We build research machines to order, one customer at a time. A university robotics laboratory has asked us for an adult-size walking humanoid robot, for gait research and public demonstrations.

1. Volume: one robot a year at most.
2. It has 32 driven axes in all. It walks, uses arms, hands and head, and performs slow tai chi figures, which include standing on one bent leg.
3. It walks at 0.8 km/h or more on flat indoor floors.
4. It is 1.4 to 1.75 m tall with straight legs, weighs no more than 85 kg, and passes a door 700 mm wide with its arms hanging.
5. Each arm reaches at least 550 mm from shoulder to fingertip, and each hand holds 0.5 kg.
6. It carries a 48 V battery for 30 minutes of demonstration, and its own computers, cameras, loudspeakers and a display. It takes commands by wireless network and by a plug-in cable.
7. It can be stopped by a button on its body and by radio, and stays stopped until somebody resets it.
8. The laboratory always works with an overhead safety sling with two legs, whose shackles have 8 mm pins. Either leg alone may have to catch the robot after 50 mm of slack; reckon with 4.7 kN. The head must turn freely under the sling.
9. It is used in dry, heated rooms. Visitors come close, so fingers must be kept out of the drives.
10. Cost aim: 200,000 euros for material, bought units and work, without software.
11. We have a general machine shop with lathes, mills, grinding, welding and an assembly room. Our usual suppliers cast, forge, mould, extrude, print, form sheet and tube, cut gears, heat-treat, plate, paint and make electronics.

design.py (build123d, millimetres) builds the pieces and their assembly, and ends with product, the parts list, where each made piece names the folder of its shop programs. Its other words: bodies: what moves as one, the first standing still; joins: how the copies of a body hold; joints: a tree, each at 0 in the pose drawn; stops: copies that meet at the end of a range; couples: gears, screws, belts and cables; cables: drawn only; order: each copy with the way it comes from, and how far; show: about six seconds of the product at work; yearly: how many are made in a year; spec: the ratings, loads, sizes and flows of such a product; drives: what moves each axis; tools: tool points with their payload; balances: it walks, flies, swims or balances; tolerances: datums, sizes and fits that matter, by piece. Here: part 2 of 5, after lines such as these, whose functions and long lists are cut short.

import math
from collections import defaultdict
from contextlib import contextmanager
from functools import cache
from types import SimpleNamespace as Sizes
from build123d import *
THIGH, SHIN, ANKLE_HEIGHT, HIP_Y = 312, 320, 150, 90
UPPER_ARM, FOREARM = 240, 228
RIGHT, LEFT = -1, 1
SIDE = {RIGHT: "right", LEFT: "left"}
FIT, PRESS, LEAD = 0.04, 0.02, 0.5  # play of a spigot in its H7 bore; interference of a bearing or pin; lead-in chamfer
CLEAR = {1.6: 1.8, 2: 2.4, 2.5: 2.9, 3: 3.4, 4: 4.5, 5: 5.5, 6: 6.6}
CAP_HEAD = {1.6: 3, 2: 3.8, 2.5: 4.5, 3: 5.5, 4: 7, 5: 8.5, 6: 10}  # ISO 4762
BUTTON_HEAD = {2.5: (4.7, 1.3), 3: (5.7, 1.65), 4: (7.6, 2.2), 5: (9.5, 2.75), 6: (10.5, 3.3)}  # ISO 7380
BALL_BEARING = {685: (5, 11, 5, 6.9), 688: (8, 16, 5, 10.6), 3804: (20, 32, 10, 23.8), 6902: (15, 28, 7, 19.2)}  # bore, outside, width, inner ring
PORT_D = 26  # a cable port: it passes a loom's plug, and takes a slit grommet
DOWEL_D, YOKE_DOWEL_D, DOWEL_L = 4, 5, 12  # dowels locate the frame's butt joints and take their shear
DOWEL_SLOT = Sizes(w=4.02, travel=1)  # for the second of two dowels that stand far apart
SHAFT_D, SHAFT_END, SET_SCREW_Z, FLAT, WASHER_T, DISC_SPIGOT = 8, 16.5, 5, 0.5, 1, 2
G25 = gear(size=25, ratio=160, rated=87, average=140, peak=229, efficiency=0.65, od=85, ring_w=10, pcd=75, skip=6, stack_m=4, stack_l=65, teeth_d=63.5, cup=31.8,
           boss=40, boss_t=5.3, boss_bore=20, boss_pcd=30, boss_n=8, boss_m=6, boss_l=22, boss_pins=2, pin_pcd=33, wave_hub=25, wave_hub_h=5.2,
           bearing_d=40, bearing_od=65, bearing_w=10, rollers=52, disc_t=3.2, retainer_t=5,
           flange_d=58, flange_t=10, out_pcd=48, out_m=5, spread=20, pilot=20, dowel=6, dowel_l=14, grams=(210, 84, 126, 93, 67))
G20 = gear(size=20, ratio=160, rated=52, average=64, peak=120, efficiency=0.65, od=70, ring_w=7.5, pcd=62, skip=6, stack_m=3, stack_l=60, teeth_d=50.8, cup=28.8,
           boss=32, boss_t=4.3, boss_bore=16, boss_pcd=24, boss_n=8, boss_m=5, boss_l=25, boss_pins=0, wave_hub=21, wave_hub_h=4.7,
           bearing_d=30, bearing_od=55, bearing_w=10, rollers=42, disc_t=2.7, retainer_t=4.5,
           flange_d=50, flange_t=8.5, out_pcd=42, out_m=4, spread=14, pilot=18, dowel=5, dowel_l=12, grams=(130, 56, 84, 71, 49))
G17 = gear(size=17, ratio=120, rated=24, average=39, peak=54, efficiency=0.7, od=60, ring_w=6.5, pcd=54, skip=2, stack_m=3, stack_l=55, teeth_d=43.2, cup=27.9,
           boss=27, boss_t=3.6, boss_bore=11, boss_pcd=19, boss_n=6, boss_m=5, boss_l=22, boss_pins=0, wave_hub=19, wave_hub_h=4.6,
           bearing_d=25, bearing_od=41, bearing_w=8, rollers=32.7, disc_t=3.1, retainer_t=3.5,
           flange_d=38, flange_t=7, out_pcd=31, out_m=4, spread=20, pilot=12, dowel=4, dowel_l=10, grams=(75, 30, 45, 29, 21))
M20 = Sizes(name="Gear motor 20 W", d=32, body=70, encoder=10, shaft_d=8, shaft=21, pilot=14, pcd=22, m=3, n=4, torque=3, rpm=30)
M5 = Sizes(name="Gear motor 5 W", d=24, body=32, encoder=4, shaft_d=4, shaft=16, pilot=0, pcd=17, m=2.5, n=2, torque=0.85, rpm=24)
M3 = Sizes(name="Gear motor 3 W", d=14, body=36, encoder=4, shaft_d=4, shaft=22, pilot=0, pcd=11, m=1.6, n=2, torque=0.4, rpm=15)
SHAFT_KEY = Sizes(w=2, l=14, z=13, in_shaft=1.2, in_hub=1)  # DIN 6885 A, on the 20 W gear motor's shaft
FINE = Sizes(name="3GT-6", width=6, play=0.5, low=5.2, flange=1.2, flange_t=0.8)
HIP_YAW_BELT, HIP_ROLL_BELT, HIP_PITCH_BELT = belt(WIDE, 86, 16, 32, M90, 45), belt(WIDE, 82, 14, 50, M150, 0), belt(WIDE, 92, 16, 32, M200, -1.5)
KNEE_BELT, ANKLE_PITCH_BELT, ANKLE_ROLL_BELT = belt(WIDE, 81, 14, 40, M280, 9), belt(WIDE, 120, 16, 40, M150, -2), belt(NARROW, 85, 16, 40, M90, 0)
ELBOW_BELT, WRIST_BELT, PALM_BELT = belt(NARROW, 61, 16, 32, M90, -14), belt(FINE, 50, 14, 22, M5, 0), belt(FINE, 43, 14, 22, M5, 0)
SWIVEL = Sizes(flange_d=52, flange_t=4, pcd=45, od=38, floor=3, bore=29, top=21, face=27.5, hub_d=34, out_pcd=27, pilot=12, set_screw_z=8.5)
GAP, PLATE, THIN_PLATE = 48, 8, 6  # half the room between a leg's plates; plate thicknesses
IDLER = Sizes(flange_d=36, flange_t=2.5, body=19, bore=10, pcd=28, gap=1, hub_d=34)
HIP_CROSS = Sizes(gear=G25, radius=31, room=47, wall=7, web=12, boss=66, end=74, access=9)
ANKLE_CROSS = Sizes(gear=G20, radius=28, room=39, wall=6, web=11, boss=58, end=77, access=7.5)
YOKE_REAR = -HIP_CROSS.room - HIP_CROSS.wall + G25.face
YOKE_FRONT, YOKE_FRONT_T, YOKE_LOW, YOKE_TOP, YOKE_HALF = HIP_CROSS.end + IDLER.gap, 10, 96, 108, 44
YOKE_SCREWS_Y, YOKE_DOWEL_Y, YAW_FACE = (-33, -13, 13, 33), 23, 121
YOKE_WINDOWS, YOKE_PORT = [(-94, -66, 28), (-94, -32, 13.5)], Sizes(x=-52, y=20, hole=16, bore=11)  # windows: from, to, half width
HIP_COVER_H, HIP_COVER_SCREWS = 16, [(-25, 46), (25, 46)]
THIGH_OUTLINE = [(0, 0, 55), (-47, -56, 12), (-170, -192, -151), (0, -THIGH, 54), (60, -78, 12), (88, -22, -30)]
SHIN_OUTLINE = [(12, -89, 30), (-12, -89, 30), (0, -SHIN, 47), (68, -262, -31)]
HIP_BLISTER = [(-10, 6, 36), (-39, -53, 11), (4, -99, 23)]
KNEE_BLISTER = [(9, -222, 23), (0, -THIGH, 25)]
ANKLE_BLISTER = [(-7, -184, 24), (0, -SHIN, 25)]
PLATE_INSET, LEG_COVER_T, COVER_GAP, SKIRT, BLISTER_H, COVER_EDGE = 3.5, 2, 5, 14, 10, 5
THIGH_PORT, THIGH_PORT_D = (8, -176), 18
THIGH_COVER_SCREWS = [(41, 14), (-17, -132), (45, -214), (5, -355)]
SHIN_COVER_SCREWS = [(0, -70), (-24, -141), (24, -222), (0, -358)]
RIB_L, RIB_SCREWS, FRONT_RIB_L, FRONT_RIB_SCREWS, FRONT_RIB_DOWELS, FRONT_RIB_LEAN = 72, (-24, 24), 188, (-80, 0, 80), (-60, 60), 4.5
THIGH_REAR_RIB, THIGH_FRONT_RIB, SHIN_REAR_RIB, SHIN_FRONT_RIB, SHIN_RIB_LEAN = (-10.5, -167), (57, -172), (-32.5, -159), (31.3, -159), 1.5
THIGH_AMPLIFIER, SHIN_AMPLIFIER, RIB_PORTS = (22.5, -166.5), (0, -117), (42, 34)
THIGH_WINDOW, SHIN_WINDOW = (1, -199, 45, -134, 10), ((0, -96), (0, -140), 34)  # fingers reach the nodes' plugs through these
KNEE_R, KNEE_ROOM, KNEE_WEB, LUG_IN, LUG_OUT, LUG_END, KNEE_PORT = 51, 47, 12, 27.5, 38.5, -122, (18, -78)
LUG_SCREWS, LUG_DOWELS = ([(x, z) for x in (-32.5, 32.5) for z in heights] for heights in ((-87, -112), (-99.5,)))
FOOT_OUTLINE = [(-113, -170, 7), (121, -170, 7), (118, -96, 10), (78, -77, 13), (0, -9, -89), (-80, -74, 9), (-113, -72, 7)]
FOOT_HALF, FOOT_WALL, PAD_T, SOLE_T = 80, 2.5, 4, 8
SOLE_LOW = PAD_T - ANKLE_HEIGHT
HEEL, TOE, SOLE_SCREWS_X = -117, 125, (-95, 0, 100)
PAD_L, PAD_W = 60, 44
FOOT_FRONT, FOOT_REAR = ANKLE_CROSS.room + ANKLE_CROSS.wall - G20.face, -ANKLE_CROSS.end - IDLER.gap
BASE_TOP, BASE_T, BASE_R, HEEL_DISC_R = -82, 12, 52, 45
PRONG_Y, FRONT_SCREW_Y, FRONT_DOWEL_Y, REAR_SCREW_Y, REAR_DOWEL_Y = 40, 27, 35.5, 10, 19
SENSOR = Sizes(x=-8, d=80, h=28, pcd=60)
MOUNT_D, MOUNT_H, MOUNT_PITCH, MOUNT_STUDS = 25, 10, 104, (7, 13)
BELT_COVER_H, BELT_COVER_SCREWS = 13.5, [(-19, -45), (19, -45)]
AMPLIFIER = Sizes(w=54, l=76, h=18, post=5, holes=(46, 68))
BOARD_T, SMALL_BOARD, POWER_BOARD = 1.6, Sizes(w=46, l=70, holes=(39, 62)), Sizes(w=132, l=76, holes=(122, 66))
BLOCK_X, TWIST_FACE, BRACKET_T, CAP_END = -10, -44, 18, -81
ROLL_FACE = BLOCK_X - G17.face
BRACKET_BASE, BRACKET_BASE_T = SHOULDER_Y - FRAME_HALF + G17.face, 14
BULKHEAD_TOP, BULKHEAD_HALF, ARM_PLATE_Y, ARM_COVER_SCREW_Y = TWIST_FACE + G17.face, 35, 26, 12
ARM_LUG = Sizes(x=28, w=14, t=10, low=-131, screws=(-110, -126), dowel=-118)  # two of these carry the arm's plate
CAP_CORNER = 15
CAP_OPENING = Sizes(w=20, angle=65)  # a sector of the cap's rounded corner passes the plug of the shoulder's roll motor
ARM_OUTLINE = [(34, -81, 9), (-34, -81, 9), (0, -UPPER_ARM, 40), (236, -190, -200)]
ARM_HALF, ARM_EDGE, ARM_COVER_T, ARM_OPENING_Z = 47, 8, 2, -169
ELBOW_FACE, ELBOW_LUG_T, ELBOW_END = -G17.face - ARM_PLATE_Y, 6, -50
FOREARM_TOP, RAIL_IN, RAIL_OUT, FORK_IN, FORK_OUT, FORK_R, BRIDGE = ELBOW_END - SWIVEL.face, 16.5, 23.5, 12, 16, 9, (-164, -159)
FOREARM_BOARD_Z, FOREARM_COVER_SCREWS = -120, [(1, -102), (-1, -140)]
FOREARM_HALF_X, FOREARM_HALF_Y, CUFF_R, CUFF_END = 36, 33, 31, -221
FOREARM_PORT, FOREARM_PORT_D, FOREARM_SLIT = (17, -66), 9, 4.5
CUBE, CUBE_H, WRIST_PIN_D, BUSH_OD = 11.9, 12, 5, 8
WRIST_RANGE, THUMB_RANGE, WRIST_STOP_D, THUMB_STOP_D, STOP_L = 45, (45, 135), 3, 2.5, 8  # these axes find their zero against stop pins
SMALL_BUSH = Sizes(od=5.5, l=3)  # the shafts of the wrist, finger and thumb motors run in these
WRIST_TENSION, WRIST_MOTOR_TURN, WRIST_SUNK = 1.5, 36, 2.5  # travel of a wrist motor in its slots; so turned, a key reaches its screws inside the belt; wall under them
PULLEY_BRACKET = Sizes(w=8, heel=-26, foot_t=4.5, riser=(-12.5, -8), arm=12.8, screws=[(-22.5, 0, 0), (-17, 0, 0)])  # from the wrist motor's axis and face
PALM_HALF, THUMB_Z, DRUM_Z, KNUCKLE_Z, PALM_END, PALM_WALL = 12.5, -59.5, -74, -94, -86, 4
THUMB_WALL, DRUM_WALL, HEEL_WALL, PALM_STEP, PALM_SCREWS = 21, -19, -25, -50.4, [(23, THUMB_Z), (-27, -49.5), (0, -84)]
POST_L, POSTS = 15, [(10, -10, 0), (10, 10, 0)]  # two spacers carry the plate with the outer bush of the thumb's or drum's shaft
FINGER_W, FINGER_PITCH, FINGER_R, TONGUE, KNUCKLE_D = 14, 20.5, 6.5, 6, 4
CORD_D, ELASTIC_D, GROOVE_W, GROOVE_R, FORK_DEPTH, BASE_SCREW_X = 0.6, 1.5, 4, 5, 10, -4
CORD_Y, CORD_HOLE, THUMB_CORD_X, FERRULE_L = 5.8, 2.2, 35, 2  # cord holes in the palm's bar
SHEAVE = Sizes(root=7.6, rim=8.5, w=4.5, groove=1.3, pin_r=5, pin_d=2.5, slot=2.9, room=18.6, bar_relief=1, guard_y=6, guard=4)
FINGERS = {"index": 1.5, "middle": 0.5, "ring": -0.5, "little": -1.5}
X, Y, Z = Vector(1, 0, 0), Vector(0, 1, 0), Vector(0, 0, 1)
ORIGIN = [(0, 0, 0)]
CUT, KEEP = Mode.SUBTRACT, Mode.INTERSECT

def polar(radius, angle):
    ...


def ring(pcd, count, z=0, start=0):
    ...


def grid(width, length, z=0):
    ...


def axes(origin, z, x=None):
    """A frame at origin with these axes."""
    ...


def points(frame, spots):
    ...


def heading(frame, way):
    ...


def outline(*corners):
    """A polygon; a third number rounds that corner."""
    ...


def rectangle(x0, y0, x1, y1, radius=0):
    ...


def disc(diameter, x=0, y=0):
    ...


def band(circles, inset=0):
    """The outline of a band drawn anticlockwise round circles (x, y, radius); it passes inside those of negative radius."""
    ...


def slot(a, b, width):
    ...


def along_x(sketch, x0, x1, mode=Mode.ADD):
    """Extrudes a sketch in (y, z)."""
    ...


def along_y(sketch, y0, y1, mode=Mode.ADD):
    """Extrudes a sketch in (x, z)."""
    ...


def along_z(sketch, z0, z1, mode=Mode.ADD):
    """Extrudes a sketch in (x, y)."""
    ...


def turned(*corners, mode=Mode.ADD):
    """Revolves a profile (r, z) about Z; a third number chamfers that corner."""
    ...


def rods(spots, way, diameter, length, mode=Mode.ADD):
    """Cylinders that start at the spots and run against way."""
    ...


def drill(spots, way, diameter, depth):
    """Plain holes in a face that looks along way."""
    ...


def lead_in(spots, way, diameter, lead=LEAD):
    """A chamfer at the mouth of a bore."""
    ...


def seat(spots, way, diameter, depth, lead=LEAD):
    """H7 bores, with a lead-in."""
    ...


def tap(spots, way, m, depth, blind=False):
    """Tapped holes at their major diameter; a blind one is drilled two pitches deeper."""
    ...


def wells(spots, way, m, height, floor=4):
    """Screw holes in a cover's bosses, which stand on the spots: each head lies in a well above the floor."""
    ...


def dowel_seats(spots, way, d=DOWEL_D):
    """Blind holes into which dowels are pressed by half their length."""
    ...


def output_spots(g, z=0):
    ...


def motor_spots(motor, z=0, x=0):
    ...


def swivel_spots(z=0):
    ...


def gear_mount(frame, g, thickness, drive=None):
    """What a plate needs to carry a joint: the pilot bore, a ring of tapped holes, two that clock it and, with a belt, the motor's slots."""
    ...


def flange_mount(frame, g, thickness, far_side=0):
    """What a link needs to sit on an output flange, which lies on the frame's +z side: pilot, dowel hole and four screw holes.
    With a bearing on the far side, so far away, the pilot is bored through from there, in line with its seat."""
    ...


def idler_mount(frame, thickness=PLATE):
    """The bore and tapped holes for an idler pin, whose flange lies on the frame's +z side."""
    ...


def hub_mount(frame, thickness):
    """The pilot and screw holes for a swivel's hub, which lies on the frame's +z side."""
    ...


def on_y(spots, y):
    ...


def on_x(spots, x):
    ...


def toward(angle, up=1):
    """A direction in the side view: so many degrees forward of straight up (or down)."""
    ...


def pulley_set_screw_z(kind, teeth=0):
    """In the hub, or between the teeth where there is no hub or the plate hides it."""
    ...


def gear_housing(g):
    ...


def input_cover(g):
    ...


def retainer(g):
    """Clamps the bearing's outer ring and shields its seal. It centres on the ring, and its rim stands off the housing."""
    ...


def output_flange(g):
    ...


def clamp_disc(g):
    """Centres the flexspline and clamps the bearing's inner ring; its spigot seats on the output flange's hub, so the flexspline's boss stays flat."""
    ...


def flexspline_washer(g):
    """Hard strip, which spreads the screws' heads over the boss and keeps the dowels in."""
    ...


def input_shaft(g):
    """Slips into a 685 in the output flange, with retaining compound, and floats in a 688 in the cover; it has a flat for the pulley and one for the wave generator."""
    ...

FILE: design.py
def make_swivel_hub():
    """Is keyed to the gear motor's shaft; its set screw bears on the key."""
    s, journal, bore, pilot = SWIVEL, (BALL_BEARING[3804][0] + PRESS / 2) / 2, M20.shaft_d / 2, (SWIVEL.pilot - FIT) / 2
    with BuildPart() as hub:
        turned((bore, 5.5, 0.3), (journal, 5.5, LEAD), (journal, s.top), (11.5, s.top), (11.5, s.top + 0.5), (s.hub_d / 2, s.top + 0.5, LEAD),
               (s.hub_d / 2, s.face, LEAD), (pilot, s.face), (pilot, s.face + 2, LEAD), (bore, s.face + 2))
        along_z(rectangle(0, -SHAFT_KEY.w / 2, bore + SHAFT_KEY.in_hub, SHAFT_KEY.w / 2), 0, s.face + 2, CUT)
        tap(ring(s.out_pcd, 4, s.face, 45), Z, 3, s.face - s.top - 0.5)
        tap([(journal, 0, s.set_screw_z)], X, 3, journal - bore + 0.5)
    return hub.part


def make_gear_housing_25():
    return gear_housing(G25)


def make_gear_housing_20():
    return gear_housing(G20)


def make_gear_housing_17():
    return gear_housing(G17)


def make_input_cover_25():
    return input_cover(G25)


def make_input_cover_20():
    return input_cover(G20)


def make_input_cover_17():
    return input_cover(G17)


def make_retainer_25():
    return retainer(G25)


def make_retainer_20():
    return retainer(G20)


def make_retainer_17():
    return retainer(G17)


def make_output_flange_25():
    return output_flange(G25)


def make_output_flange_20():
    return output_flange(G20)


def make_output_flange_17():
    return output_flange(G17)


def make_clamp_disc_25():
    return clamp_disc(G25)


def make_clamp_disc_20():
    return clamp_disc(G20)


def make_clamp_disc_17():
    return clamp_disc(G17)


def make_flexspline_washer_25():
    return flexspline_washer(G25)


def make_flexspline_washer_20():
    return flexspline_washer(G20)


def make_flexspline_washer_17():
    return flexspline_washer(G17)


def make_input_shaft_25():
    return input_shaft(G25)


def make_input_shaft_20():
    return input_shaft(G20)


def make_input_shaft_17():
    return input_shaft(G17)


# ================================================================ legs
def cross_frames(c):
    """Where a cross meets its roll flange, pitch flange, roll idler and pitch idler."""
    return Sizes(roll=axes((-c.room - c.wall, 0, 0), -X, -Y), pitch=axes((0, -GAP - c.gear.face, 0), -Y, X),
                 roll_idler=axes((c.end, 0, 0), X), pitch_idler=axes((0, GAP - IDLER.gap, 0), Y))


def bearing_seat(frame):
    seat(points(frame, ORIGIN), heading(frame, Z), BALL_BEARING[6902][1] - PRESS, 7)
    drill(points(frame, ORIGIN), heading(frame, Z), 24, 9)


def cross(c):
    """A U that reaches round the pitch gear, so that the roll and pitch axes meet."""
    f, r = cross_frames(c), c.radius
    web = f.pitch.position.Y
    with BuildPart() as part:
        along_x(disc(2 * r), -c.room - c.wall, c.boss)
        along_x(rectangle(0, -r, r, r), -c.room - c.wall, c.boss)
        along_z(rectangle(-100, web + c.web, 100, 50), -r, r, CUT)
        along_z(rectangle(-c.room, -50, c.room, web), -r, r, CUT)
        along_x(disc(IDLER.hub_d), c.boss, c.end)
        along_y(disc(IDLER.hub_d), web + c.web, GAP - IDLER.gap)
        flange_mount(f.roll, c.gear, c.wall)
        flange_mount(f.pitch, c.gear, c.web, GAP - IDLER.gap - web)
        bearing_seat(f.roll_idler)
        bearing_seat(f.pitch_idler)
        drill([(c.boss, p.Y, p.Z) for p in points(f.roll, output_spots(c.gear))], X, c.access, c.boss - c.room)  # for the roll flange's screws and their driver
    return part.part


def make_hip_cross():
    return cross(HIP_CROSS)


def make_ankle_cross():
    return cross(ANKLE_CROSS)


YAW_FLANGE = axes((0, 0, YAW_FACE), Z, X)
YOKE_SCREWS, YOKE_DOWELS = ([(y, (YOKE_LOW + YOKE_TOP) / 2) for y in row] for row in (YOKE_SCREWS_Y, (-YOKE_DOWEL_Y, YOKE_DOWEL_Y)))
HIP_ROLL_SEAT = axes((YOKE_REAR, 0, 0), -X, Z)
HIP_ROLL_IDLER = axes((YOKE_FRONT + PLATE, 0, 0), X, Z)
YAW_GRIP = 12  # what is left under the heads of the yaw flange's screws


def make_yoke_top():
    with BuildPart() as top:
        along_z(rectangle(YOKE_REAR, -YOKE_HALF, YOKE_FRONT, YOKE_HALF), YOKE_LOW, YOKE_TOP)
        along_z(disc(G25.flange_d + 2), YOKE_TOP, YAW_FACE)
        for x0, x1, half in YOKE_WINDOWS:
            along_z(rectangle(x0, -half, x1, half, 10), YOKE_LOW, YOKE_TOP, CUT)
        drill([(YOKE_PORT.x, k * YOKE_PORT.y, YOKE_TOP) for k in SIDE], Z, YOKE_PORT.hole, YOKE_TOP - YOKE_LOW)
        flange_mount(YAW_FLANGE, G25, YAW_FACE - YOKE_LOW)
        drill([(x, y, YOKE_LOW) for x, y, _ in output_spots(G25)], -Z, 9.5, YAW_FACE - YOKE_LOW - YAW_GRIP)
        for x, way in ((YOKE_REAR, -X), (YOKE_FRONT, X)):
            tap(on_x(YOKE_SCREWS, x), way, 6, 14, blind=True)
            dowel_seats(on_x(YOKE_DOWELS, x), way, YOKE_DOWEL_D)
    return top.part


def make_yoke_rear():
    with BuildPart() as plate:
        along_x(band([(0, 0, 46), (YOKE_HALF - 3, YOKE_TOP - 3, 3), (3 - YOKE_HALF, YOKE_TOP - 3, 3)]), YOKE_REAR - PLATE, YOKE_REAR)
        gear_mount(HIP_ROLL_SEAT, G25, PLATE, HIP_ROLL_BELT)
        drill(on_x(YOKE_SCREWS, YOKE_REAR), X, CLEAR[6], PLATE)
        seat(on_x(YOKE_DOWELS, YOKE_REAR), X, YOKE_DOWEL_D, PLATE, 0)
        tap(on_x(HIP_COVER_SCREWS, YOKE_REAR), X, 3, PLATE)
    return plate.part


def make_hip_belt_cover():
    """Keeps fingers and the leg's loom out of the hip roll belt"""
    shape, back = [(0, 0, 28), (0, HIP_ROLL_BELT.span, 21)], YOKE_REAR - PLATE
    with BuildPart() as cover:
        along_x(band(shape), back - HIP_COVER_H, back)
        fillet(cover.edges().group_by(Axis.X)[0], 2)
        along_x(band(shape, 1.5), back - HIP_COVER_H + 1.5, back, CUT)
        rods(on_x(HIP_COVER_SCREWS, back), X, 9, HIP_COVER_H - 3)
        wells(on_x(HIP_COVER_SCREWS, back), -X, 3, HIP_COVER_H)
    return cover.part


def make_yoke_front():
    face = YOKE_FRONT + YOKE_FRONT_T
    with BuildPart() as plate:
        along_x(outline((-30, -20, 28), (30, -20, 28), (YOKE_HALF, YOKE_LOW), (YOKE_HALF, YOKE_TOP, 4), (-YOKE_HALF, YOKE_TOP, 4), (-YOKE_HALF, YOKE_LOW)), YOKE_FRONT, face)
        drill([(face, 0, 0)], X, IDLER.flange_d + 1, YOKE_FRONT_T - PLATE)
        idler_mount(HIP_ROLL_IDLER)
        drill(on_x(YOKE_SCREWS, face), X, CLEAR[6], YOKE_FRONT_T)
        seat(on_x(YOKE_DOWELS, face), X, YOKE_DOWEL_D, YOKE_FRONT_T, 0)
    return plate.part


# A leg's plates are drawn from y = 0 to their thickness, and are cut through only: left and right share them.
def pitch_seat(z, drive, up, k=LEFT, y=0):
    return axes((0, y, z), Y * k, toward(drive.angle, up))


def motor_window(z, drive, up):
    """Where a motor is drawn out through the inner plate: x, z and radius."""
    x, _, height = points(pitch_seat(z, drive, up), [(drive.span, 0, 0)])[0]
    return x, height, drive.motor.d / 2 + 1


def rib_frame(at, lean=0):
    return Pos(at[0], 0, at[1]) * Rot(0, lean, 0)


def rib_spots(frame, heights, y):
    return points(frame, [(0, y, z) for z in heights])


THIGH_RIBS = [(rib_frame(THIGH_REAR_RIB), RIB_SCREWS), (rib_frame(THIGH_FRONT_RIB, FRONT_RIB_LEAN), FRONT_RIB_SCREWS)]
SHIN_RIB_FRAMES = [(rib_frame(SHIN_REAR_RIB), RIB_SCREWS), (rib_frame(SHIN_FRONT_RIB, SHIN_RIB_LEAN), RIB_SCREWS)]
THIGH_DOWELS = [(p.X, p.Z) for p in rib_spots(THIGH_RIBS[1][0], FRONT_RIB_DOWELS, 0)]


def leg_plate(shape, ribs, dowels, cover_screws):
    along_y(band(shape, PLATE_INSET), 0, PLATE)
    seat(on_y(dowels, 0), -Y, DOWEL_D, PLATE, 0)
    for frame, heights in ribs:
        drill(rib_spots(frame, heights, 0), -Y, CLEAR[4], PLATE)
    tap(on_y(cover_screws, 0), -Y, 3, PLATE)


def thigh_plate():
    """The front rib's upper dowel sits in a reamed hole, and its lower one in a slot along the rib."""
    leg_plate(THIGH_OUTLINE, THIGH_RIBS, THIGH_DOWELS[1:], THIGH_COVER_SCREWS)
    ends = rib_spots(THIGH_RIBS[1][0], [FRONT_RIB_DOWELS[0] + s * DOWEL_SLOT.travel / 2 for s in (-1, 1)], 0)
    along_y(slot(*((p.X, p.Z) for p in ends), DOWEL_SLOT.w), 0, PLATE, CUT)


def amplifier_spots(at):
    return [(at[0] + a, at[1] + b) for a, b, _ in grid(*AMPLIFIER.holes)]


def make_thigh_outer_plate():
    with BuildPart() as plate:
        thigh_plate()
        gear_mount(pitch_seat(0, HIP_PITCH_BELT, -1), G25, PLATE, HIP_PITCH_BELT)
        gear_mount(pitch_seat(-THIGH, KNEE_BELT, 1), G25, PLATE, KNEE_BELT)
        drill(on_y([THIGH_PORT], 0), -Y, THIGH_PORT_D, PLATE)
        tap(on_y(amplifier_spots(THIGH_AMPLIFIER), 0), -Y, 3, PLATE)
    return plate.part


def make_thigh_inner_plate():
    with BuildPart() as plate:
        thigh_plate()
        along_y(band([(10, -62, 20), motor_window(0, HIP_PITCH_BELT, -1)]), 0, PLATE, CUT)
        along_y(band([(10, -258, 15), motor_window(-THIGH, KNEE_BELT, 1)]), 0, PLATE, CUT)
        along_y(rectangle(*THIGH_WINDOW), 0, PLATE, CUT)
        for z in (0, -THIGH):
            idler_mount(axes((0, 0, z), -Y, Z))
    return plate.part


def make_shin_outer_plate():
    with BuildPart() as plate:
        leg_plate(SHIN_OUTLINE, SHIN_RIB_FRAMES, LUG_DOWELS, SHIN_COVER_SCREWS)
        along_y(slot(*SHIN_WINDOW), 0, PLATE, CUT)
        gear_mount(pitch_seat(-SHIN, ANKLE_PITCH_BELT, 1), G20, PLATE, ANKLE_PITCH_BELT)
        drill(on_y(LUG_SCREWS, 0), -Y, CLEAR[5], PLATE)
    return plate.part


def make_shin_inner_plate():
    with BuildPart() as plate:
        leg_plate(SHIN_OUTLINE, SHIN_RIB_FRAMES, LUG_DOWELS, SHIN_COVER_SCREWS)
        along_y(band([(-3, -268, 17), motor_window(-SHIN, ANKLE_PITCH_BELT, 1)]), 0, PLATE, CUT)
        idler_mount(axes((0, 0, -SHIN), -Y, Z))
        drill(on_y(LUG_SCREWS, 0), -Y, CLEAR[5], PLATE)
        tap(on_y(amplifier_spots(SHIN_AMPLIFIER), 0), -Y, 3, PLATE)
    return plate.part


def rib(length, heights, ports, dowels=()):
    with BuildPart() as part:
        along_x(rectangle(-GAP, -length / 2, GAP, length / 2), -PLATE / 2, PLATE / 2)
        if ports:
            drill([(-PLATE / 2, y, z) for y, z, _ in grid(*RIB_PORTS)], -X, PORT_D, PLATE)
        else:
            along_x(rectangle(15 - GAP, 8 - length / 2, GAP - 15, length / 2 - 8, 10), -PLATE / 2, 1, CUT)
        for s in (-1, 1):
            tap([(0, s * GAP, z) for z in heights], Y * s, 4, 10, blind=True)
            if dowels:
                dowel_seats([(0, s * GAP, z) for z in dowels], Y * s)
    return part.part


def make_rear_rib():
    return rib(RIB_L, RIB_SCREWS, ports=True)


def make_shin_front_rib():
    return rib(RIB_L, RIB_SCREWS, ports=False)


def make_thigh_front_rib():
    return rib(FRONT_RIB_L, FRONT_RIB_SCREWS, ports=False, dowels=FRONT_RIB_DOWELS)


def knee_frames(k):
    return Sizes(pitch=axes((0, k * (GAP + G25.face), 0), Y * k, X), idler=axes((0, -k * (GAP - IDLER.gap), 0), Y * -k))


def knee_block(k):
    """The round head of the shin: it closes round the knee's gear, and its two lugs take the shin's plates."""
    f, half = knee_frames(k), GAP - IDLER.gap
    web = f.pitch.position.Y
    with BuildPart() as block:
        along_y(band([(0, 0, KNEE_R), (-LUG_OUT - 20, -60, -20), (-LUG_OUT, LUG_END, 0), (LUG_OUT, LUG_END, 0), (LUG_OUT + 20, -60, -20)]), -GAP, GAP)
        along_y(rectangle(-LUG_IN, LUG_END - 20, LUG_IN, -KNEE_R - 2, 10), -GAP, GAP, CUT)
        for s in (-1, 1):  # the thigh's plates pass here
            along_y(rectangle(-60, -58, 60, 60), s * half, s * GAP, CUT)
        along_y(disc(2 * KNEE_ROOM), web, k * GAP, CUT)
        along_y(disc(2 * KNEE_ROOM), web - k * KNEE_WEB, -k * GAP, CUT)
        along_y(disc(IDLER.hub_d), web - k * KNEE_WEB, -k * half)
        flange_mount(f.pitch, G25, KNEE_WEB, half + k * web)
        bearing_seat(f.idler)
        drill([(-LUG_OUT, k * KNEE_PORT[0], KNEE_PORT[1])], -X, PORT_D, LUG_OUT - LUG_IN)
        for s in (-1, 1):
            tap(on_y(LUG_SCREWS, s * GAP), Y * s, 5, 12, blind=True)
            dowel_seats(on_y(LUG_DOWELS, s * GAP), Y * s)
    return block.part


def make_right_knee_block():
    return knee_block(RIGHT)


def make_left_knee_block():
    return knee_block(LEFT)


def dish(circles, inset, low, high, draft, edge):
    """A drafted boss on an outline, with a rounded top edge."""
    with BuildPart() as body:
        extrude(Plane.XY.offset(low) * band(circles, inset), amount=high - low, dir=Z, taper=draft)
        fillet(body.edges().group_by(Axis.Z)[-1], edge)
    return body.part


def leg_cover_body(shape, blisters, wall, k):
    """A leg cover as a solid, less wall all round; its rim lies on z = 0. k = 1 gives the mirror image."""
    with BuildPart() as body:
        add(dish(shape, wall, 0, SKIRT - wall, 5, COVER_EDGE - wall))
        for blister in blisters:
            add(dish(blister, 0.73 * wall, SKIRT - wall - 1, SKIRT - wall + BLISTER_H, 18, 4 - wall))
        if k > 0:
            mirror(about=Plane.YZ, mode=Mode.REPLACE)
    return body.part


def leg_cover(shape, blisters, screws, k, port=None):
    with BuildPart() as cover:
        add(leg_cover_body(shape, blisters, 0, k))
        add(leg_cover_body(shape, blisters, LEG_COVER_T, k), mode=CUT)
        drill([(-k * x, z, SKIRT) for x, z in screws], Z, CLEAR[3], LEG_COVER_T)
        if port:
            drill([(-k * port[0], port[1], SKIRT)], Z, THIGH_PORT_D, LEG_COVER_T)
    return cover.part


def make_right_thigh_outer_cover():
    return leg_cover(THIGH_OUTLINE, [HIP_BLISTER, KNEE_BLISTER], THIGH_COVER_SCREWS, RIGHT, THIGH_PORT)


def make_left_thigh_outer_cover():
    return leg_cover(THIGH_OUTLINE, [HIP_BLISTER, KNEE_BLISTER], THIGH_COVER_SCREWS, LEFT, THIGH_PORT)


def make_right_thigh_inner_cover():
    return leg_cover(THIGH_OUTLINE, [], THIGH_COVER_SCREWS, LEFT)


def make_left_thigh_inner_cover():
    return leg_cover(THIGH_OUTLINE, [], THIGH_COVER_SCREWS, RIGHT)


def make_right_shin_outer_cover():
    return leg_cover(SHIN_OUTLINE, [ANKLE_BLISTER], SHIN_COVER_SCREWS, RIGHT)


def make_left_shin_outer_cover():
    return leg_cover(SHIN_OUTLINE, [ANKLE_BLISTER], SHIN_COVER_SCREWS, LEFT)


def make_right_shin_inner_cover():
    return leg_cover(SHIN_OUTLINE, [], SHIN_COVER_SCREWS, LEFT)


def make_left_shin_inner_cover():
    return leg_cover(SHIN_OUTLINE, [], SHIN_COVER_SCREWS, RIGHT)


# ================================================================ feet
ANKLE_ROLL_SEAT = axes((FOOT_FRONT, 0, 0), X, -Z)
ANKLE_ROLL_IDLER = axes((FOOT_REAR - PLATE, 0, 0), -X, Z)
BASE_MIDDLE, SENSOR_LOW = BASE_TOP - BASE_T / 2, BASE_TOP - BASE_T - SENSOR.h
FRONT_SCREWS, FRONT_DOWELS, REAR_SCREWS, REAR_DOWELS = ([(s * y, BASE_MIDDLE) for s in (-1, 1)] for y in (FRONT_SCREW_Y, FRONT_DOWEL_Y, REAR_SCREW_Y, REAR_DOWEL_Y))
BASE_OUTLINE = [(FOOT_REAR, -24, 0), (-66, -44, -20), (SENSOR.x, 0, BASE_R), (42, -PRONG_Y - 20, -20), (FOOT_FRONT, -PRONG_Y, 0),
                (FOOT_FRONT, PRONG_Y, 0), (42, PRONG_Y + 20, -20), (SENSOR.x, 0, BASE_R), (-66, 44, -20), (FOOT_REAR, 24, 0)]
AT_SENSOR = Pos(SENSOR.x, 0, 0)
SOLE_TOP, SOLE_HALF = SOLE_LOW + SOLE_T, FOOT_HALF - FOOT_WALL
SOLE_SCREWS = [(x, SOLE_LOW + SOLE_T / 2) for x in SOLE_SCREWS_X]


def make_foot_base():
    low = BASE_TOP - BASE_T
    with BuildPart() as base:
        along_z(band(BASE_OUTLINE), low, BASE_TOP)
        along_z(rectangle(31, -21, FOOT_FRONT + 20, 21, 7), low, BASE_TOP, CUT)  # the roll motor lies between the prongs
        drill(points(AT_SENSOR, ring(SENSOR.pcd, 4, BASE_TOP, 45)), Z, CLEAR[6], BASE_T)
        drill([(SENSOR.x, 0, BASE_TOP)], Z, 16, BASE_T)  # for the sensor's plug
        tap(on_x(FRONT_SCREWS, FOOT_FRONT), X, 6, 14, blind=True)
        tap(on_x(REAR_SCREWS, FOOT_REAR), -X, 6, 14, blind=True)
        dowel_seats(on_x(FRONT_DOWELS, FOOT_FRONT), X)
        dowel_seats(on_x(REAR_DOWELS, FOOT_REAR), -X)
    return base.part


def make_front_upright():
    with BuildPart() as plate:
        along_x(band([(0, 0, 39), (7 - PRONG_Y, -90, 7), (0, -ANKLE_ROLL_BELT.span, 22), (PRONG_Y - 7, -90, 7)]), FOOT_FRONT, FOOT_FRONT + THIN_PLATE)
        gear_mount(ANKLE_ROLL_SEAT, G20, THIN_PLATE, ANKLE_ROLL_BELT)
        drill(on_x(FRONT_SCREWS, FOOT_FRONT), -X, CLEAR[6], THIN_PLATE)
        seat(on_x(FRONT_DOWELS, FOOT_FRONT), -X, DOWEL_D, THIN_PLATE, 0)
        tap(on_x(BELT_COVER_SCREWS, FOOT_FRONT), -X, 3, THIN_PLATE)
    return plate.part


def make_rear_upright():
    low = BASE_TOP - BASE_T
    with BuildPart() as plate:
        along_x(band([(0, 0, HEEL_DISC_R), (-44, -50, -20), (-21, low + 3, 3), (21, low + 3, 3), (44, -50, -20)]), FOOT_REAR - PLATE, FOOT_REAR)
        idler_mount(ANKLE_ROLL_IDLER)
        drill(on_x(REAR_SCREWS, FOOT_REAR - PLATE), -X, CLEAR[6], PLATE)
        seat(on_x(REAR_DOWELS, FOOT_REAR - PLATE), -X, DOWEL_D, PLATE, 0)
    return plate.part


def make_ankle_belt_cover():
    back = FOOT_FRONT + THIN_PLATE
    shape, face = [(0, 0, 36), (0, -ANKLE_ROLL_BELT.span, 20.5)], back + BELT_COVER_H
    with BuildPart() as cover:
        along_x(band(shape), back, back + 5)
        along_x(band([(0, 0, 28), (0, -ANKLE_ROLL_BELT.span, 16)]), back + 5, face)
        fillet(cover.edges().group_by(Axis.X)[-1], 2)
        along_x(band(shape, 1.5), back, back + 3.5, CUT)
        along_x(band([(0, 0, 26), (0, -ANKLE_ROLL_BELT.span, 14)]), back, face - 1.2, CUT)
        rods(on_x(BELT_COVER_SCREWS, back), -X, 9, BELT_COVER_H - 3)
        wells(on_x(BELT_COVER_SCREWS, back), X, 3, BELT_COVER_H)
    return cover.part


def make_sensor_flange():
    """Between the force sensor and the four rubber mounts"""
    half = MOUNT_PITCH / 2 + MOUNT_D / 2
    with BuildPart() as flange:
        along_z(rectangle(-half, -half, half, half, MOUNT_D / 2), -THIN_PLATE, 0)
        drill(ring(SENSOR.pcd, 4), Z, CLEAR[6], THIN_PLATE)
        drill(grid(MOUNT_PITCH, MOUNT_PITCH), Z, CLEAR[6], THIN_PLATE)
    return flange.part


def make_sole():
    with BuildPart() as sole:
        along_z(rectangle(HEEL, -SOLE_HALF, TOE, SOLE_HALF, 4), SOLE_LOW, SOLE_TOP)
        for x0, x1 in ((-100, -48), (-36, 24), (36, 108)):
            along_z(rectangle(x0, -28, x1, 28, 10), SOLE_TOP - 5, SOLE_TOP, CUT)
        tap(points(AT_SENSOR, grid(MOUNT_PITCH, MOUNT_PITCH, SOLE_TOP)), Z, 6, SOLE_T)
        for s in (-1, 1):
            tap(on_y(SOLE_SCREWS, s * SOLE_HALF), Y * s, 3, 8, blind=True)
    return sole.part


def make_sole_pad():
    with BuildPart() as pad:
        along_z(rectangle(-PAD_L / 2, -PAD_W / 2, PAD_L / 2, PAD_W / 2, 4), 0, PAD_T)
    return pad.part


def foot_body(wall):
    with BuildPart() as body:
        along_y(band(FOOT_OUTLINE, wall), 0, FOOT_HALF - wall)
        fillet(body.edges().group_by(Axis.Y)[-1], 5 - wall)
    return body.part


def foot_shell(k):
    """Half of the foot's box. It is screwed to the sole and stands clear of all that the sensor carries."""
    with BuildPart() as shell:
        add(foot_body(0))
        add(foot_body(FOOT_WALL), mode=CUT)
        along_z(rectangle(-150, -10, 150, 100), -200, SOLE_LOW, CUT)
        for opening in (band(BASE_OUTLINE, -3), rectangle(FOOT_REAR - 14, -28, 0, 28, 4), rectangle(60, -42, 113, 42, 4), rectangle(100, -23, 123.5, 23, 4)):
            along_z(opening, -110, 0, CUT)
        drill(on_y(SOLE_SCREWS, FOOT_HALF), Y, CLEAR[3], FOOT_WALL)
        if k < 0:
            mirror(about=Plane.XZ, mode=Mode.REPLACE)
    return shell.part


def make_foot_right_shell():
    return foot_shell(RIGHT)


def make_foot_left_shell():
    return foot_shell(LEFT)

# ================================================================ arms; drawn for the right arm, the left takes them turned over
PITCH_FLANGE = axes((0, BRACKET_BASE, 0), Y, X)
ROLL_FLANGE = axes((ROLL_FACE, 0, 0), -X, Y)
ROLL_SEAT = axes((BLOCK_X, 0, 0), -X, Y)
TWIST_FLANGE = axes((0, 0, TWIST_FACE), -Z, X)
TWIST_SEAT = axes((0, 0, BULKHEAD_TOP), -Z, Y)
ELBOW_FLANGE = axes((0, ELBOW_FACE, 0), -Y, X)
FOREARM_HUB = axes((0, 0, ELBOW_END), -Z, X)
CAP_SCREWS, BLOCK_GRIP = [(-27, 0), (27, 0)], 6
BULKHEAD_MIDDLE = BULKHEAD_TOP - PLATE / 2
ARM_PLATE_SCREWS, ARM_PLATE_DOWELS = ([(s * ARM_LUG.x, z) for s in (-1, 1) for z in heights] for heights in (ARM_LUG.screws, [ARM_LUG.dowel]))


def make_shoulder_bracket():
    r, front, inner = G17.radius, ROLL_FACE + BRACKET_T, BRACKET_BASE - BRACKET_BASE_T
    with BuildPart() as bracket:
        along_z(outline((-r, inner), (ROLL_FACE, inner, 7), (ROLL_FACE, -r), (front, -r), (front, BRACKET_BASE, 7), (-r, BRACKET_BASE)), -r, r)
        along_x(band([(0, 0, r), (80, -r, 0), (80, r, 0)]), -r, front, KEEP)
        along_y(band([(0, 0, r), (80, -r, 0), (80, r, 0)]), -r, BRACKET_BASE, KEEP)
        flange_mount(PITCH_FLANGE, G17, BRACKET_BASE_T)
        flange_mount(ROLL_FLANGE, G17, BRACKET_T)
        drill(points(ROLL_FLANGE, output_spots(G17, -BRACKET_T)), X, 8, BRACKET_T - BRACKET_BASE_T)
    return bracket.part


def make_shoulder_block():
    """Carries the roll gear, and stands on the upper arm's twist flange."""
    foot = -G17.radius - 0.5
    with BuildPart() as block:
        along_x(band([(0, 0, G17.radius), (-21, TWIST_FACE, 0), (21, TWIST_FACE, 0)]), BLOCK_X - PLATE, BLOCK_X)
        along_z(band([(0, 0, 21), (BLOCK_X, 21, 0), (BLOCK_X, -21, 0)]), TWIST_FACE, foot)
        gear_mount(ROLL_SEAT, G17, PLATE)
        tap(on_x(CAP_SCREWS, BLOCK_X - PLATE), -X, 3, PLATE)
        flange_mount(TWIST_FLANGE, G17, foot - TWIST_FACE)
        drill([(x, y, foot) for x, y, _ in output_spots(G17)], Z, 7.6, foot - TWIST_FACE - BLOCK_GRIP)
    return block.part


def make_shoulder_cap():
    """Covers the roll motor; z points backward from the block."""
    r, length = G17.radius, BLOCK_X - PLATE - CAP_END
    screws = [(y, 0, 0) for y, _ in CAP_SCREWS]
    sector = outline((0, 0), polar(2 * CAP_CORNER, 180 - CAP_OPENING.angle), polar(2 * CAP_CORNER, 180))
    with BuildPart() as cap:
        revolve(Plane.XZ * outline((0, 0), (r, 0), (r, length, CAP_CORNER), (0, length)), Axis.Z)
        revolve(Plane.XZ * outline((0, 0), (r - 2, 0), (r - 2, length - 2, CAP_CORNER - 2), (0, length - 2)), Axis.Z, mode=CUT)
        rods(screws, -Z, 10.5, length - 12)
        wells(screws, Z, 3, length)
        along_x(Pos(CAP_CORNER - r, length - CAP_CORNER) * sector, -CAP_OPENING.w / 2, CAP_OPENING.w / 2, CUT)
    return cap.part


def make_arm_bulkhead():
    with BuildPart() as plate:
        along_z(outline((-BULKHEAD_HALF, -ARM_PLATE_Y), (BULKHEAD_HALF, -ARM_PLATE_Y), (BULKHEAD_HALF, BULKHEAD_HALF, 14), (-BULKHEAD_HALF, BULKHEAD_HALF, 14)),
                BULKHEAD_TOP - PLATE, BULKHEAD_TOP)
        gear_mount(TWIST_SEAT, G17, PLATE)
        for x in (-ARM_LUG.x, ARM_LUG.x):
            along_z(rectangle(x - ARM_LUG.w / 2, -ARM_PLATE_Y, x + ARM_LUG.w / 2, ARM_LUG.t - ARM_PLATE_Y), ARM_LUG.low, BULKHEAD_TOP - PLATE)
        tap(on_y(ARM_PLATE_SCREWS, -ARM_PLATE_Y), -Y, 4, ARM_LUG.t)
        seat(on_y(ARM_PLATE_DOWELS, -ARM_PLATE_Y), -Y, DOWEL_D - PRESS, ARM_LUG.t, 0.3)
        for s in (-1, 1):
            tap([(s * BULKHEAD_HALF, y * ARM_COVER_SCREW_Y, BULKHEAD_MIDDLE) for y in (-1, 1)], X * s, 3, 7, blind=True)
    return plate.part


def make_arm_plate():
    half = BULKHEAD_HALF
    with BuildPart() as plate:
        along_y(band([(half, BULKHEAD_TOP, 0), (-half, BULKHEAD_TOP, 0), (-14, -187, 22), (0, -UPPER_ARM, 35), (32, -186, -14), (24, -160, 8)]), 0, THIN_PLATE)
        along_y(slot((0, -128), (0, -146), 32), 0, THIN_PLATE, CUT)
        gear_mount(pitch_seat(-UPPER_ARM, ELBOW_BELT, 1), G17, THIN_PLATE, ELBOW_BELT)
        drill(on_y(ARM_PLATE_SCREWS, 0), -Y, CLEAR[4], THIN_PLATE)
        seat(on_y(ARM_PLATE_DOWELS, 0), -Y, DOWEL_D, THIN_PLATE, 0)
    return plate.part


def arm_body(wall):
    with BuildPart() as body:
        along_y(band(ARM_OUTLINE, wall), 0, ARM_HALF - wall)
        fillet(body.edges().group_by(Axis.Y)[-1], ARM_EDGE - wall)
    return body.part


def arm_cover(k):
    """Half of the upper arm's shell; both arms take one of each."""
    with BuildPart() as cover:
        add(arm_body(0))
        add(arm_body(ARM_COVER_T), mode=CUT)
        along_z(band([(0, 0, G17.radius + 1.5), (-26, 33, 7), (-26, -33, 7)]), -90, -60, CUT)  # the twist gear and the loom pass here
        along_y(outline((10, ARM_OPENING_Z), (60, ARM_OPENING_Z), (60, -300), (-45, -300), (-45, -262), (10, -235)), -1, FOREARM_HALF_Y + 2, CUT)
        for s in (-1, 1):
            spot = [(s * BULKHEAD_HALF, ARM_COVER_SCREW_Y, BULKHEAD_MIDDLE)]
            rods(spot, X * -s, 11, 6)
            wells(spot, X * s, 3, 10)
        if k < 0:
            mirror(about=Plane.XZ, mode=Mode.REPLACE)
    return cover.part


def make_arm_right_cover():
    return arm_cover(RIGHT)


def make_arm_left_cover():
    return arm_cover(LEFT)


def make_elbow_bracket():
    outer = ELBOW_FACE + ELBOW_LUG_T
    with BuildPart() as bracket:
        along_y(band([(0, 0, 21), (-21, ELBOW_END, 0), (21, ELBOW_END, 0)]), ELBOW_FACE, outer)
        along_z(band([(0, 0, 21), (21, outer, 0), (-21, outer, 0)]), ELBOW_END, ELBOW_END + THIN_PLATE)
        flange_mount(ELBOW_FLANGE, G17, ELBOW_LUG_T)
        hub_mount(FOREARM_HUB, THIN_PLATE)
    return bracket.part


WRIST_SEAT = axes((0, -FORK_IN, -FOREARM), -Y, Z)
PALM_SEAT = axes((FORK_IN, 0, 0), X, -Z)
THUMB_SEAT, DRUM_SEAT = axes((THUMB_WALL, 0, THUMB_Z), X, Z), axes((DRUM_WALL, 0, DRUM_Z), -X, Z)
FOREARM_BOARD = axes((0, FORK_OUT, FOREARM_BOARD_Z), Y, X)
WRIST_STOP_R = (CUBE_H + WRIST_STOP_D) / 2 / math.cos(math.radians(WRIST_RANGE))
THUMB_STOP = THUMB_SEAT * Pos((FINGER_R + THUMB_STOP_D / 2) / math.sin(math.radians(THUMB_RANGE[1])), 0, 0)
SUNK = 1.8  # what is left of a 4 mm wall under a finger or thumb motor's screws


def finger_motor_mount(frame, *turns):
    """The seat of the shaft's bush, two sunk screws, and threads for the shaft plate turned by these angles, in a wall on the frame's +z side."""
    out, face = heading(frame, Z), frame * Pos(0, 0, PALM_WALL)
    drill(points(face, motor_spots(M3)), out, CAP_HEAD[M3.m] + 0.4, PALM_WALL - SUNK)
    drill(points(face, motor_spots(M3)), out, CLEAR[M3.m], PALM_WALL)
    seat(points(face, ORIGIN), out, SMALL_BUSH.od - PRESS, PALM_WALL, 0.3)
    for turn in turns:
        tap(points(face * Rot(0, 0, turn), POSTS), out, 2.5, PALM_WALL + 1, blind=True)


def wrist_motor_mount(frame):
    """Two sunk slots in which the motor is drawn back to tension its belt, and threads for the pulley bracket, in a wall on the frame's +z side."""
    out, face, half = heading(frame, Z), frame * Pos(0, 0, PALM_WALL), WRIST_TENSION / 2
    for width, floor in ((CLEAR[M5.m], 0), (BUTTON_HEAD[M5.m][0] + 0.5, WRIST_SUNK)):
        slots = [slot((x - half, y), (x + half, y), width) for x, y, _ in motor_spots(M5)]
        extrude([frame * Pos(0, 0, floor) * s.face() for s in slots], amount=M5.shaft, dir=out, mode=CUT)
    drill(points(face, ORIGIN), out, M5.shaft_d + 0.6 + WRIST_TENSION, PALM_WALL)
    tap(points(face, PULLEY_BRACKET.screws), out, 2.5, PALM_WALL + 3)


def make_pulley_bracket():
    """Stands inside a wrist's belt and carries the end of the motor's shaft over its pulley; it slides with the motor. z = 0 is the motor's face"""
    b, half, top = PULLEY_BRACKET, PULLEY_BRACKET.w / 2, PULLEY_BRACKET.arm + SMALL_BUSH.l
    (first, _, _), (last, _, _) = b.screws
    with BuildPart() as bracket:
        along_z(band([(0, 0, half), (b.heel + 2, half - 2, 2), (b.heel + 2, 2 - half, 2)]), PALM_WALL, top)
        along_y(rectangle(b.heel, PALM_WALL + b.foot_t, b.riser[0], top), -half, half, CUT)
        along_y(rectangle(b.riser[1], PALM_WALL, half, b.arm), -half, half, CUT)
        along_z(slot((first - WRIST_TENSION / 2, 0), (last + WRIST_TENSION / 2, 0), CLEAR[2.5]), PALM_WALL, top, CUT)
        seat([(0, 0, top)], Z, SMALL_BUSH.od - PRESS, SMALL_BUSH.l, 0.3)
    return bracket.part


def wrist_stop(seat_at):
    """The outer face of a fork's far arm, where the pin stands that the wrist's cross meets at both ends of its swing."""
    return seat_at * axes((WRIST_STOP_R, 0, -FORK_IN - FORK_OUT), -Z)


def stop_seat(frame, d):
    seat(points(frame, ORIGIN), heading(frame, Z), d - PRESS, PALM_WALL, 0)


def make_forearm_frame():
    """Two rails beside the twist motor, and the fork of the wrist."""
    motor = WRIST_SEAT * Pos(WRIST_BELT.span, 0, 0)
    with BuildPart() as frame:
        along_y(band([(RAIL_OUT, FOREARM_TOP, 0), (-RAIL_OUT, FOREARM_TOP, 0), (10 - RAIL_OUT, -185, 10), (0, -FOREARM, FORK_R), (RAIL_OUT - 10, -185, 10)]), -FORK_OUT, FORK_OUT)
        along_y(rectangle(-RAIL_IN, BRIDGE[1], RAIL_IN, FOREARM_TOP + 10, 3.5), -FORK_OUT, FORK_OUT, CUT)
        along_x(rectangle(-FORK_IN, -FOREARM - 20, FORK_IN, BRIDGE[0], 4), -RAIL_OUT, RAIL_OUT, CUT)
        drill([(0, FORK_OUT, motor.position.Z)], Y, M5.d + 1 + WRIST_TENSION, FORK_OUT - FORK_IN + 2)
        wrist_motor_mount(motor)
        tap(swivel_spots(FOREARM_TOP), Z, 3, 8, blind=True)
        tap(points(FOREARM_BOARD, grid(*SMALL_BOARD.holes)), Y, 2.5, 7, blind=True)
        seat([(0, FORK_OUT, -FOREARM)], Y, BUSH_OD - PRESS, 2 * FORK_OUT, 0.3)
        lead_in([(0, -FORK_OUT, -FOREARM)], -Y, BUSH_OD - PRESS, 0.3)
        stop_seat(wrist_stop(WRIST_SEAT), WRIST_STOP_D)
        for s, z in FOREARM_COVER_SCREWS:
            tap([(s * RAIL_OUT, y, z) for y in (-8, 8)], X * s, 3, RAIL_OUT - RAIL_IN)
    return frame.part


def forearm_body(wall):
    """A rounded box that runs out in a cone and a round cuff."""
    x, y, top = FOREARM_HALF_X - wall, FOREARM_HALF_Y - wall, ELBOW_END - 2 - wall
    with BuildPart() as body:
        along_z(rectangle(-x, -y, x, y, 9 - wall), CUFF_END, top)
        fillet(body.edges().group_by(Axis.Z)[-1], 5 - wall)
        turned((0, CUFF_END), (CUFF_R - 0.7 * wall, CUFF_END), (CUFF_R - 0.7 * wall, -203), (48 - wall, -158), (48 - wall, 0), (0, 0), mode=KEEP)
    return body.part


def forearm_cover(k):
    with BuildPart() as cover:
        add(forearm_body(0))
        add(forearm_body(ARM_COVER_T), mode=CUT)
        turned((CUFF_R - 0.5, -205), (CUFF_R + 1, -205), (CUFF_R + 1, -206.5), (CUFF_R - 0.5, -206.5), mode=CUT)  # the cuff's seam
        along_y(rectangle(-50, -230, 50, 0), -50, 0, CUT)
        drill([(0, 0, ELBOW_END)], Z, SWIVEL.od + 2, 6)
        if k > 0:
            drill(on_x([FOREARM_PORT], -FOREARM_HALF_X), -X, FOREARM_PORT_D, 4)
            along_x(slot(FOREARM_PORT, (0, FOREARM_PORT[1]), FOREARM_SLIT), -FOREARM_HALF_X, 4 - FOREARM_HALF_X, CUT)  # the loom is laid in from the seam
        for s, z in FOREARM_COVER_SCREWS:
            rods([(s * RAIL_OUT, 8, z)], X * -s, 11, FOREARM_HALF_X - RAIL_OUT - 1)
            wells([(s * RAIL_OUT, 8, z)], X * s, 3, FOREARM_HALF_X - RAIL_OUT)
        if k < 0:
            mirror(about=Plane.XZ, mode=Mode.REPLACE)
    return cover.part


def make_forearm_right_cover():
    return forearm_cover(RIGHT)


def make_forearm_left_cover():
    return forearm_cover(LEFT)


# ================================================================ hands; the thumb is on the +x side
def make_wrist_cross():
    """Two dowel pins and two wrist shafts are pressed into it."""
    with BuildPart() as cube:
        along_z(rectangle(-CUBE, -CUBE, CUBE, CUBE, 3), -CUBE_H / 2, CUBE_H / 2)
        for way in (X, Y):
            seat([way * CUBE], way, WRIST_PIN_D - PRESS, 2 * CUBE, 0.3)
    return cube.part


def make_wrist_shaft():
    """Is ground all along; it runs in a fork's bush and carries the pulley on a flat; z = 0 is the fork's inner face"""
    r, low, top = WRIST_PIN_D / 2, 3 - FORK_IN, FINE.low + FINE.width + 1.5
    with BuildPart() as shaft:
        turned((0, low), (r, low, 0.3), (r, top, 0.3), (0, top))
        along_z(rectangle(r - FLAT, -r, r, r), pulley_set_screw_z(FINE) - 2.5, pulley_set_screw_z(FINE) + 2.5, CUT)
    return shaft.part


def finger_x(finger):
    return FINGERS[finger] * FINGER_PITCH


LUG_HALF = (FINGER_PITCH - FINGER_W) / 2 - 0.25
SHEAVE_X = finger_x("little") + (FINGER_W - SHEAVE.w) / 2
FINGER_STOP = axes((-FINGER_PITCH - LUG_HALF, 0, KNUCKLE_Z + SHEAVE.pin_r), -X)


def make_palm():
    """An open frame: the wrist's fork, a wall for each motor, and three lugs for the knuckle shaft."""
    thumb, drum, heel, bar, half = THUMB_WALL + PALM_WALL, DRUM_WALL - PALM_WALL, HEEL_WALL - PALM_WALL, PALM_END + PALM_WALL, 38
    motor, step_low, relief = PALM_SEAT * Pos(PALM_BELT.span, 0, 0), PALM_STEP - PALM_WALL, PALM_END + SHEAVE.bar_relief
    with BuildPart() as palm:
        along_y(outline((FORK_OUT, FORK_R), (FORK_IN, FORK_R), (FORK_IN, -21.5, 2), (-FORK_IN, -21.5, 2), (-FORK_IN, FORK_R), (-FORK_OUT, FORK_R), (-FORK_OUT, -16, 3),
                        (heel, -23, 3), (heel, step_low), (drum, step_low, 2), (drum, bar, 2), (-half, bar), (-half, PALM_END), (half, PALM_END), (half, bar),
                        (thumb, bar, 2), (thumb, -46), (FORK_OUT, -46)), -PALM_HALF, PALM_HALF)
        along_y(outline((FORK_IN, -24.5), (HEEL_WALL, -24.5, 2), (HEEL_WALL, PALM_STEP, 2), (DRUM_WALL, PALM_STEP), (DRUM_WALL, bar), (THUMB_WALL, bar, 2),
                        (THUMB_WALL, PALM_STEP, 2), (FORK_IN, PALM_STEP)), -PALM_HALF, PALM_HALF, CUT)
        for x, z in ((DRUM_WALL + 1.4, bar + 1.4), (FORK_IN - 1.4, -25.9), (FORK_OUT + 2, -45.4)):  # reliefs for the corners of two motors, and for the wrist's pulley
            along_y(disc(4, x, z), -PALM_HALF, PALM_HALF, CUT)
        along_x(band([(0, 0, FORK_R), (-PALM_HALF, -20, 0), (-PALM_HALF, PALM_END, 0), (PALM_HALF, PALM_END, 0), (PALM_HALF, -20, 0)]), -half, half, KEEP)
        for s in (-1, 1):
            along_y(rectangle(-FORK_IN, -30, FORK_IN, -15), s * 4, s * PALM_HALF, CUT)  # the bridge clears the wrist's pulley
            along_y(rectangle(thumb, PALM_END, half, -70), s * 9, s * PALM_HALF, CUT)  # the bar clears the thumb
        along_y(rectangle(-half, PALM_END, FINGER_STOP.position.X, relief), -PALM_HALF, PALM_HALF, CUT)  # and the sheave
        along_x(slot((0, motor.position.Z), (20, motor.position.Z), M5.shaft_d + 0.6), FORK_IN, FORK_OUT, CUT)  # the motor's shaft slides in here
        for x in (-FINGER_PITCH, 0, FINGER_PITCH):
            along_x(band([(0, KNUCKLE_Z, 6), (6, PALM_END, 0), (-6, PALM_END, 0)]), x - LUG_HALF, x + LUG_HALF)
        drill([(heel, 0, THUMB_Z)], -X, M3.d + 0.5, DRUM_WALL - heel)
        drill([(thumb + 2, 0, DRUM_Z)], X, M3.d + 0.5, PALM_WALL + 4)
        wrist_motor_mount(motor)
        finger_motor_mount(THUMB_SEAT, -90, 90)
        finger_motor_mount(DRUM_SEAT, 0)
        drill([(x, y, PALM_END) for x in (*map(finger_x, FINGERS), THUMB_CORD_X) for y in (-CORD_Y, CORD_Y)], -Z, CORD_HOLE, PALM_WALL)
        drill([(SHEAVE_X, s * SHEAVE.guard_y, relief) for s in (-1, 1)], -Z, SHEAVE.guard, PALM_WALL + 1)  # the loop runs free through these
        stop_seat(wrist_stop(PALM_SEAT), WRIST_STOP_D)
        stop_seat(THUMB_STOP * Pos(0, 0, PALM_WALL), THUMB_STOP_D)
        seat([FINGER_STOP.position], -X, SHEAVE.pin_d - PRESS, 2 * LUG_HALF, 0)
        seat([(FORK_OUT, 0, 0)], X, BUSH_OD - PRESS, 2 * FORK_OUT, 0.3)
        lead_in([(-FORK_OUT, 0, 0)], -X, BUSH_OD - PRESS, 0.3)
        for s in (-1, 1):
            drill([(s * (FINGER_PITCH + LUG_HALF), 0, KNUCKLE_Z)], X * s, KNUCKLE_D + 0.1, FINGER_PITCH + 2 * LUG_HALF if s > 0 else 2 * LUG_HALF)
            tap(on_y(PALM_SCREWS, s * PALM_HALF), Y * s, 2, 5, blind=True)
    return palm.part


def make_shaft_plate():
    """Holds the outer bush of the thumb's or the drum's shaft"""
    with BuildPart() as plate:
        along_z(band([(0, 0, 5), *((x, y, 2.5) for x, y, _ in POSTS)]), 0, SMALL_BUSH.l)
        drill(POSTS, -Z, CLEAR[2.5], SMALL_BUSH.l)
        seat([(0, 0, SMALL_BUSH.l)], Z, SMALL_BUSH.od - PRESS, SMALL_BUSH.l, 0.3)
    return plate.part


def hand_cover(k, back):
    """A ball that slides inside the cuff and runs out over the palm. The back shows a ridge to each finger; the inside leaves room for the thumb."""
    edge, top = 39 if back else THUMB_WALL + PALM_WALL, 17
    with BuildPart() as cover:
        along_y(outline((24, -14), (-24, -14), (-39, PALM_END + 14, 20), (-39, PALM_END, 3), (edge, PALM_END, 3), (edge, PALM_END + 14, 20) if back else (edge, -40)), PALM_HALF, 24)
        along_x(outline((PALM_HALF, 0), (24, 0), (24, -16), (top, -44, 40), (top, PALM_END + 3), (top - 2, PALM_END), (PALM_HALF, PALM_END)), -50, 50, KEEP)
        turned((0, 0), (24.5, 0), (25.5, -18), (60, -75), (60, -100), (0, -100), mode=KEEP)
        Sphere(29, rotation=(0, 0, -90))
        for place in FINGERS.values() if back else ():
            wrist, knuckle = Vector(place * 10, top - 1.5, -32), Vector(place * 19.5, top - 4.5, PALM_END + 9)
            with Locations(axes(wrist, knuckle - wrist, Y.cross(knuckle - wrist).cross(knuckle - wrist))):
                Cone(4.5, 8, (knuckle - wrist).length, align=(Align.CENTER, Align.CENTER, Align.MIN))
            with Locations(knuckle):
                Sphere(8.2, rotation=(0, 0, -90))
        Sphere(27.7, rotation=(0, 0, -90), mode=CUT)
        along_y(rectangle(-50, -100, 50, -10), PALM_HALF, 40, KEEP)
        along_y(rectangle(-23.5, -79, 17, -16, 3), PALM_HALF, top - 1.2, CUT)  # room for the motors' leads
        wells(on_y(PALM_SCREWS, PALM_HALF), Y, 2, 14, 2)
        if k < 0:
            mirror(about=Plane.XZ, mode=Mode.REPLACE)
    return cover.part


def make_right_hand_back():
    return hand_cover(RIGHT, True)


def make_left_hand_back():
    return hand_cover(LEFT, True)


def make_right_palm_cover():
    return hand_cover(LEFT, False)


def make_left_palm_cover():
    return hand_cover(RIGHT, False)


def cord_groove(length):
    """A round-bottomed groove over a link's root, along both faces and round a nose so far below"""
    half, far = GROOVE_W / 2, 2 * FINGER_R
    with BuildPart() as groove:
        along_x(rectangle(-far, -length - far, far, far), -half, half)
        along_x(slot((0, 0), (0, -length), 2 * GROOVE_R), -half, half, CUT)
        fillet(groove.edges().filter_by(lambda e: abs(e.center().X) > 1 and abs(e.center().Y) < FINGER_R and -length - FINGER_R < e.center().Z < FINGER_R), half - 0.02)
    add(groove.part, mode=CUT)


NOSE = FORK_DEPTH + GROOVE_R + 0.5  # from the middle of a groove's nose to the joint below it
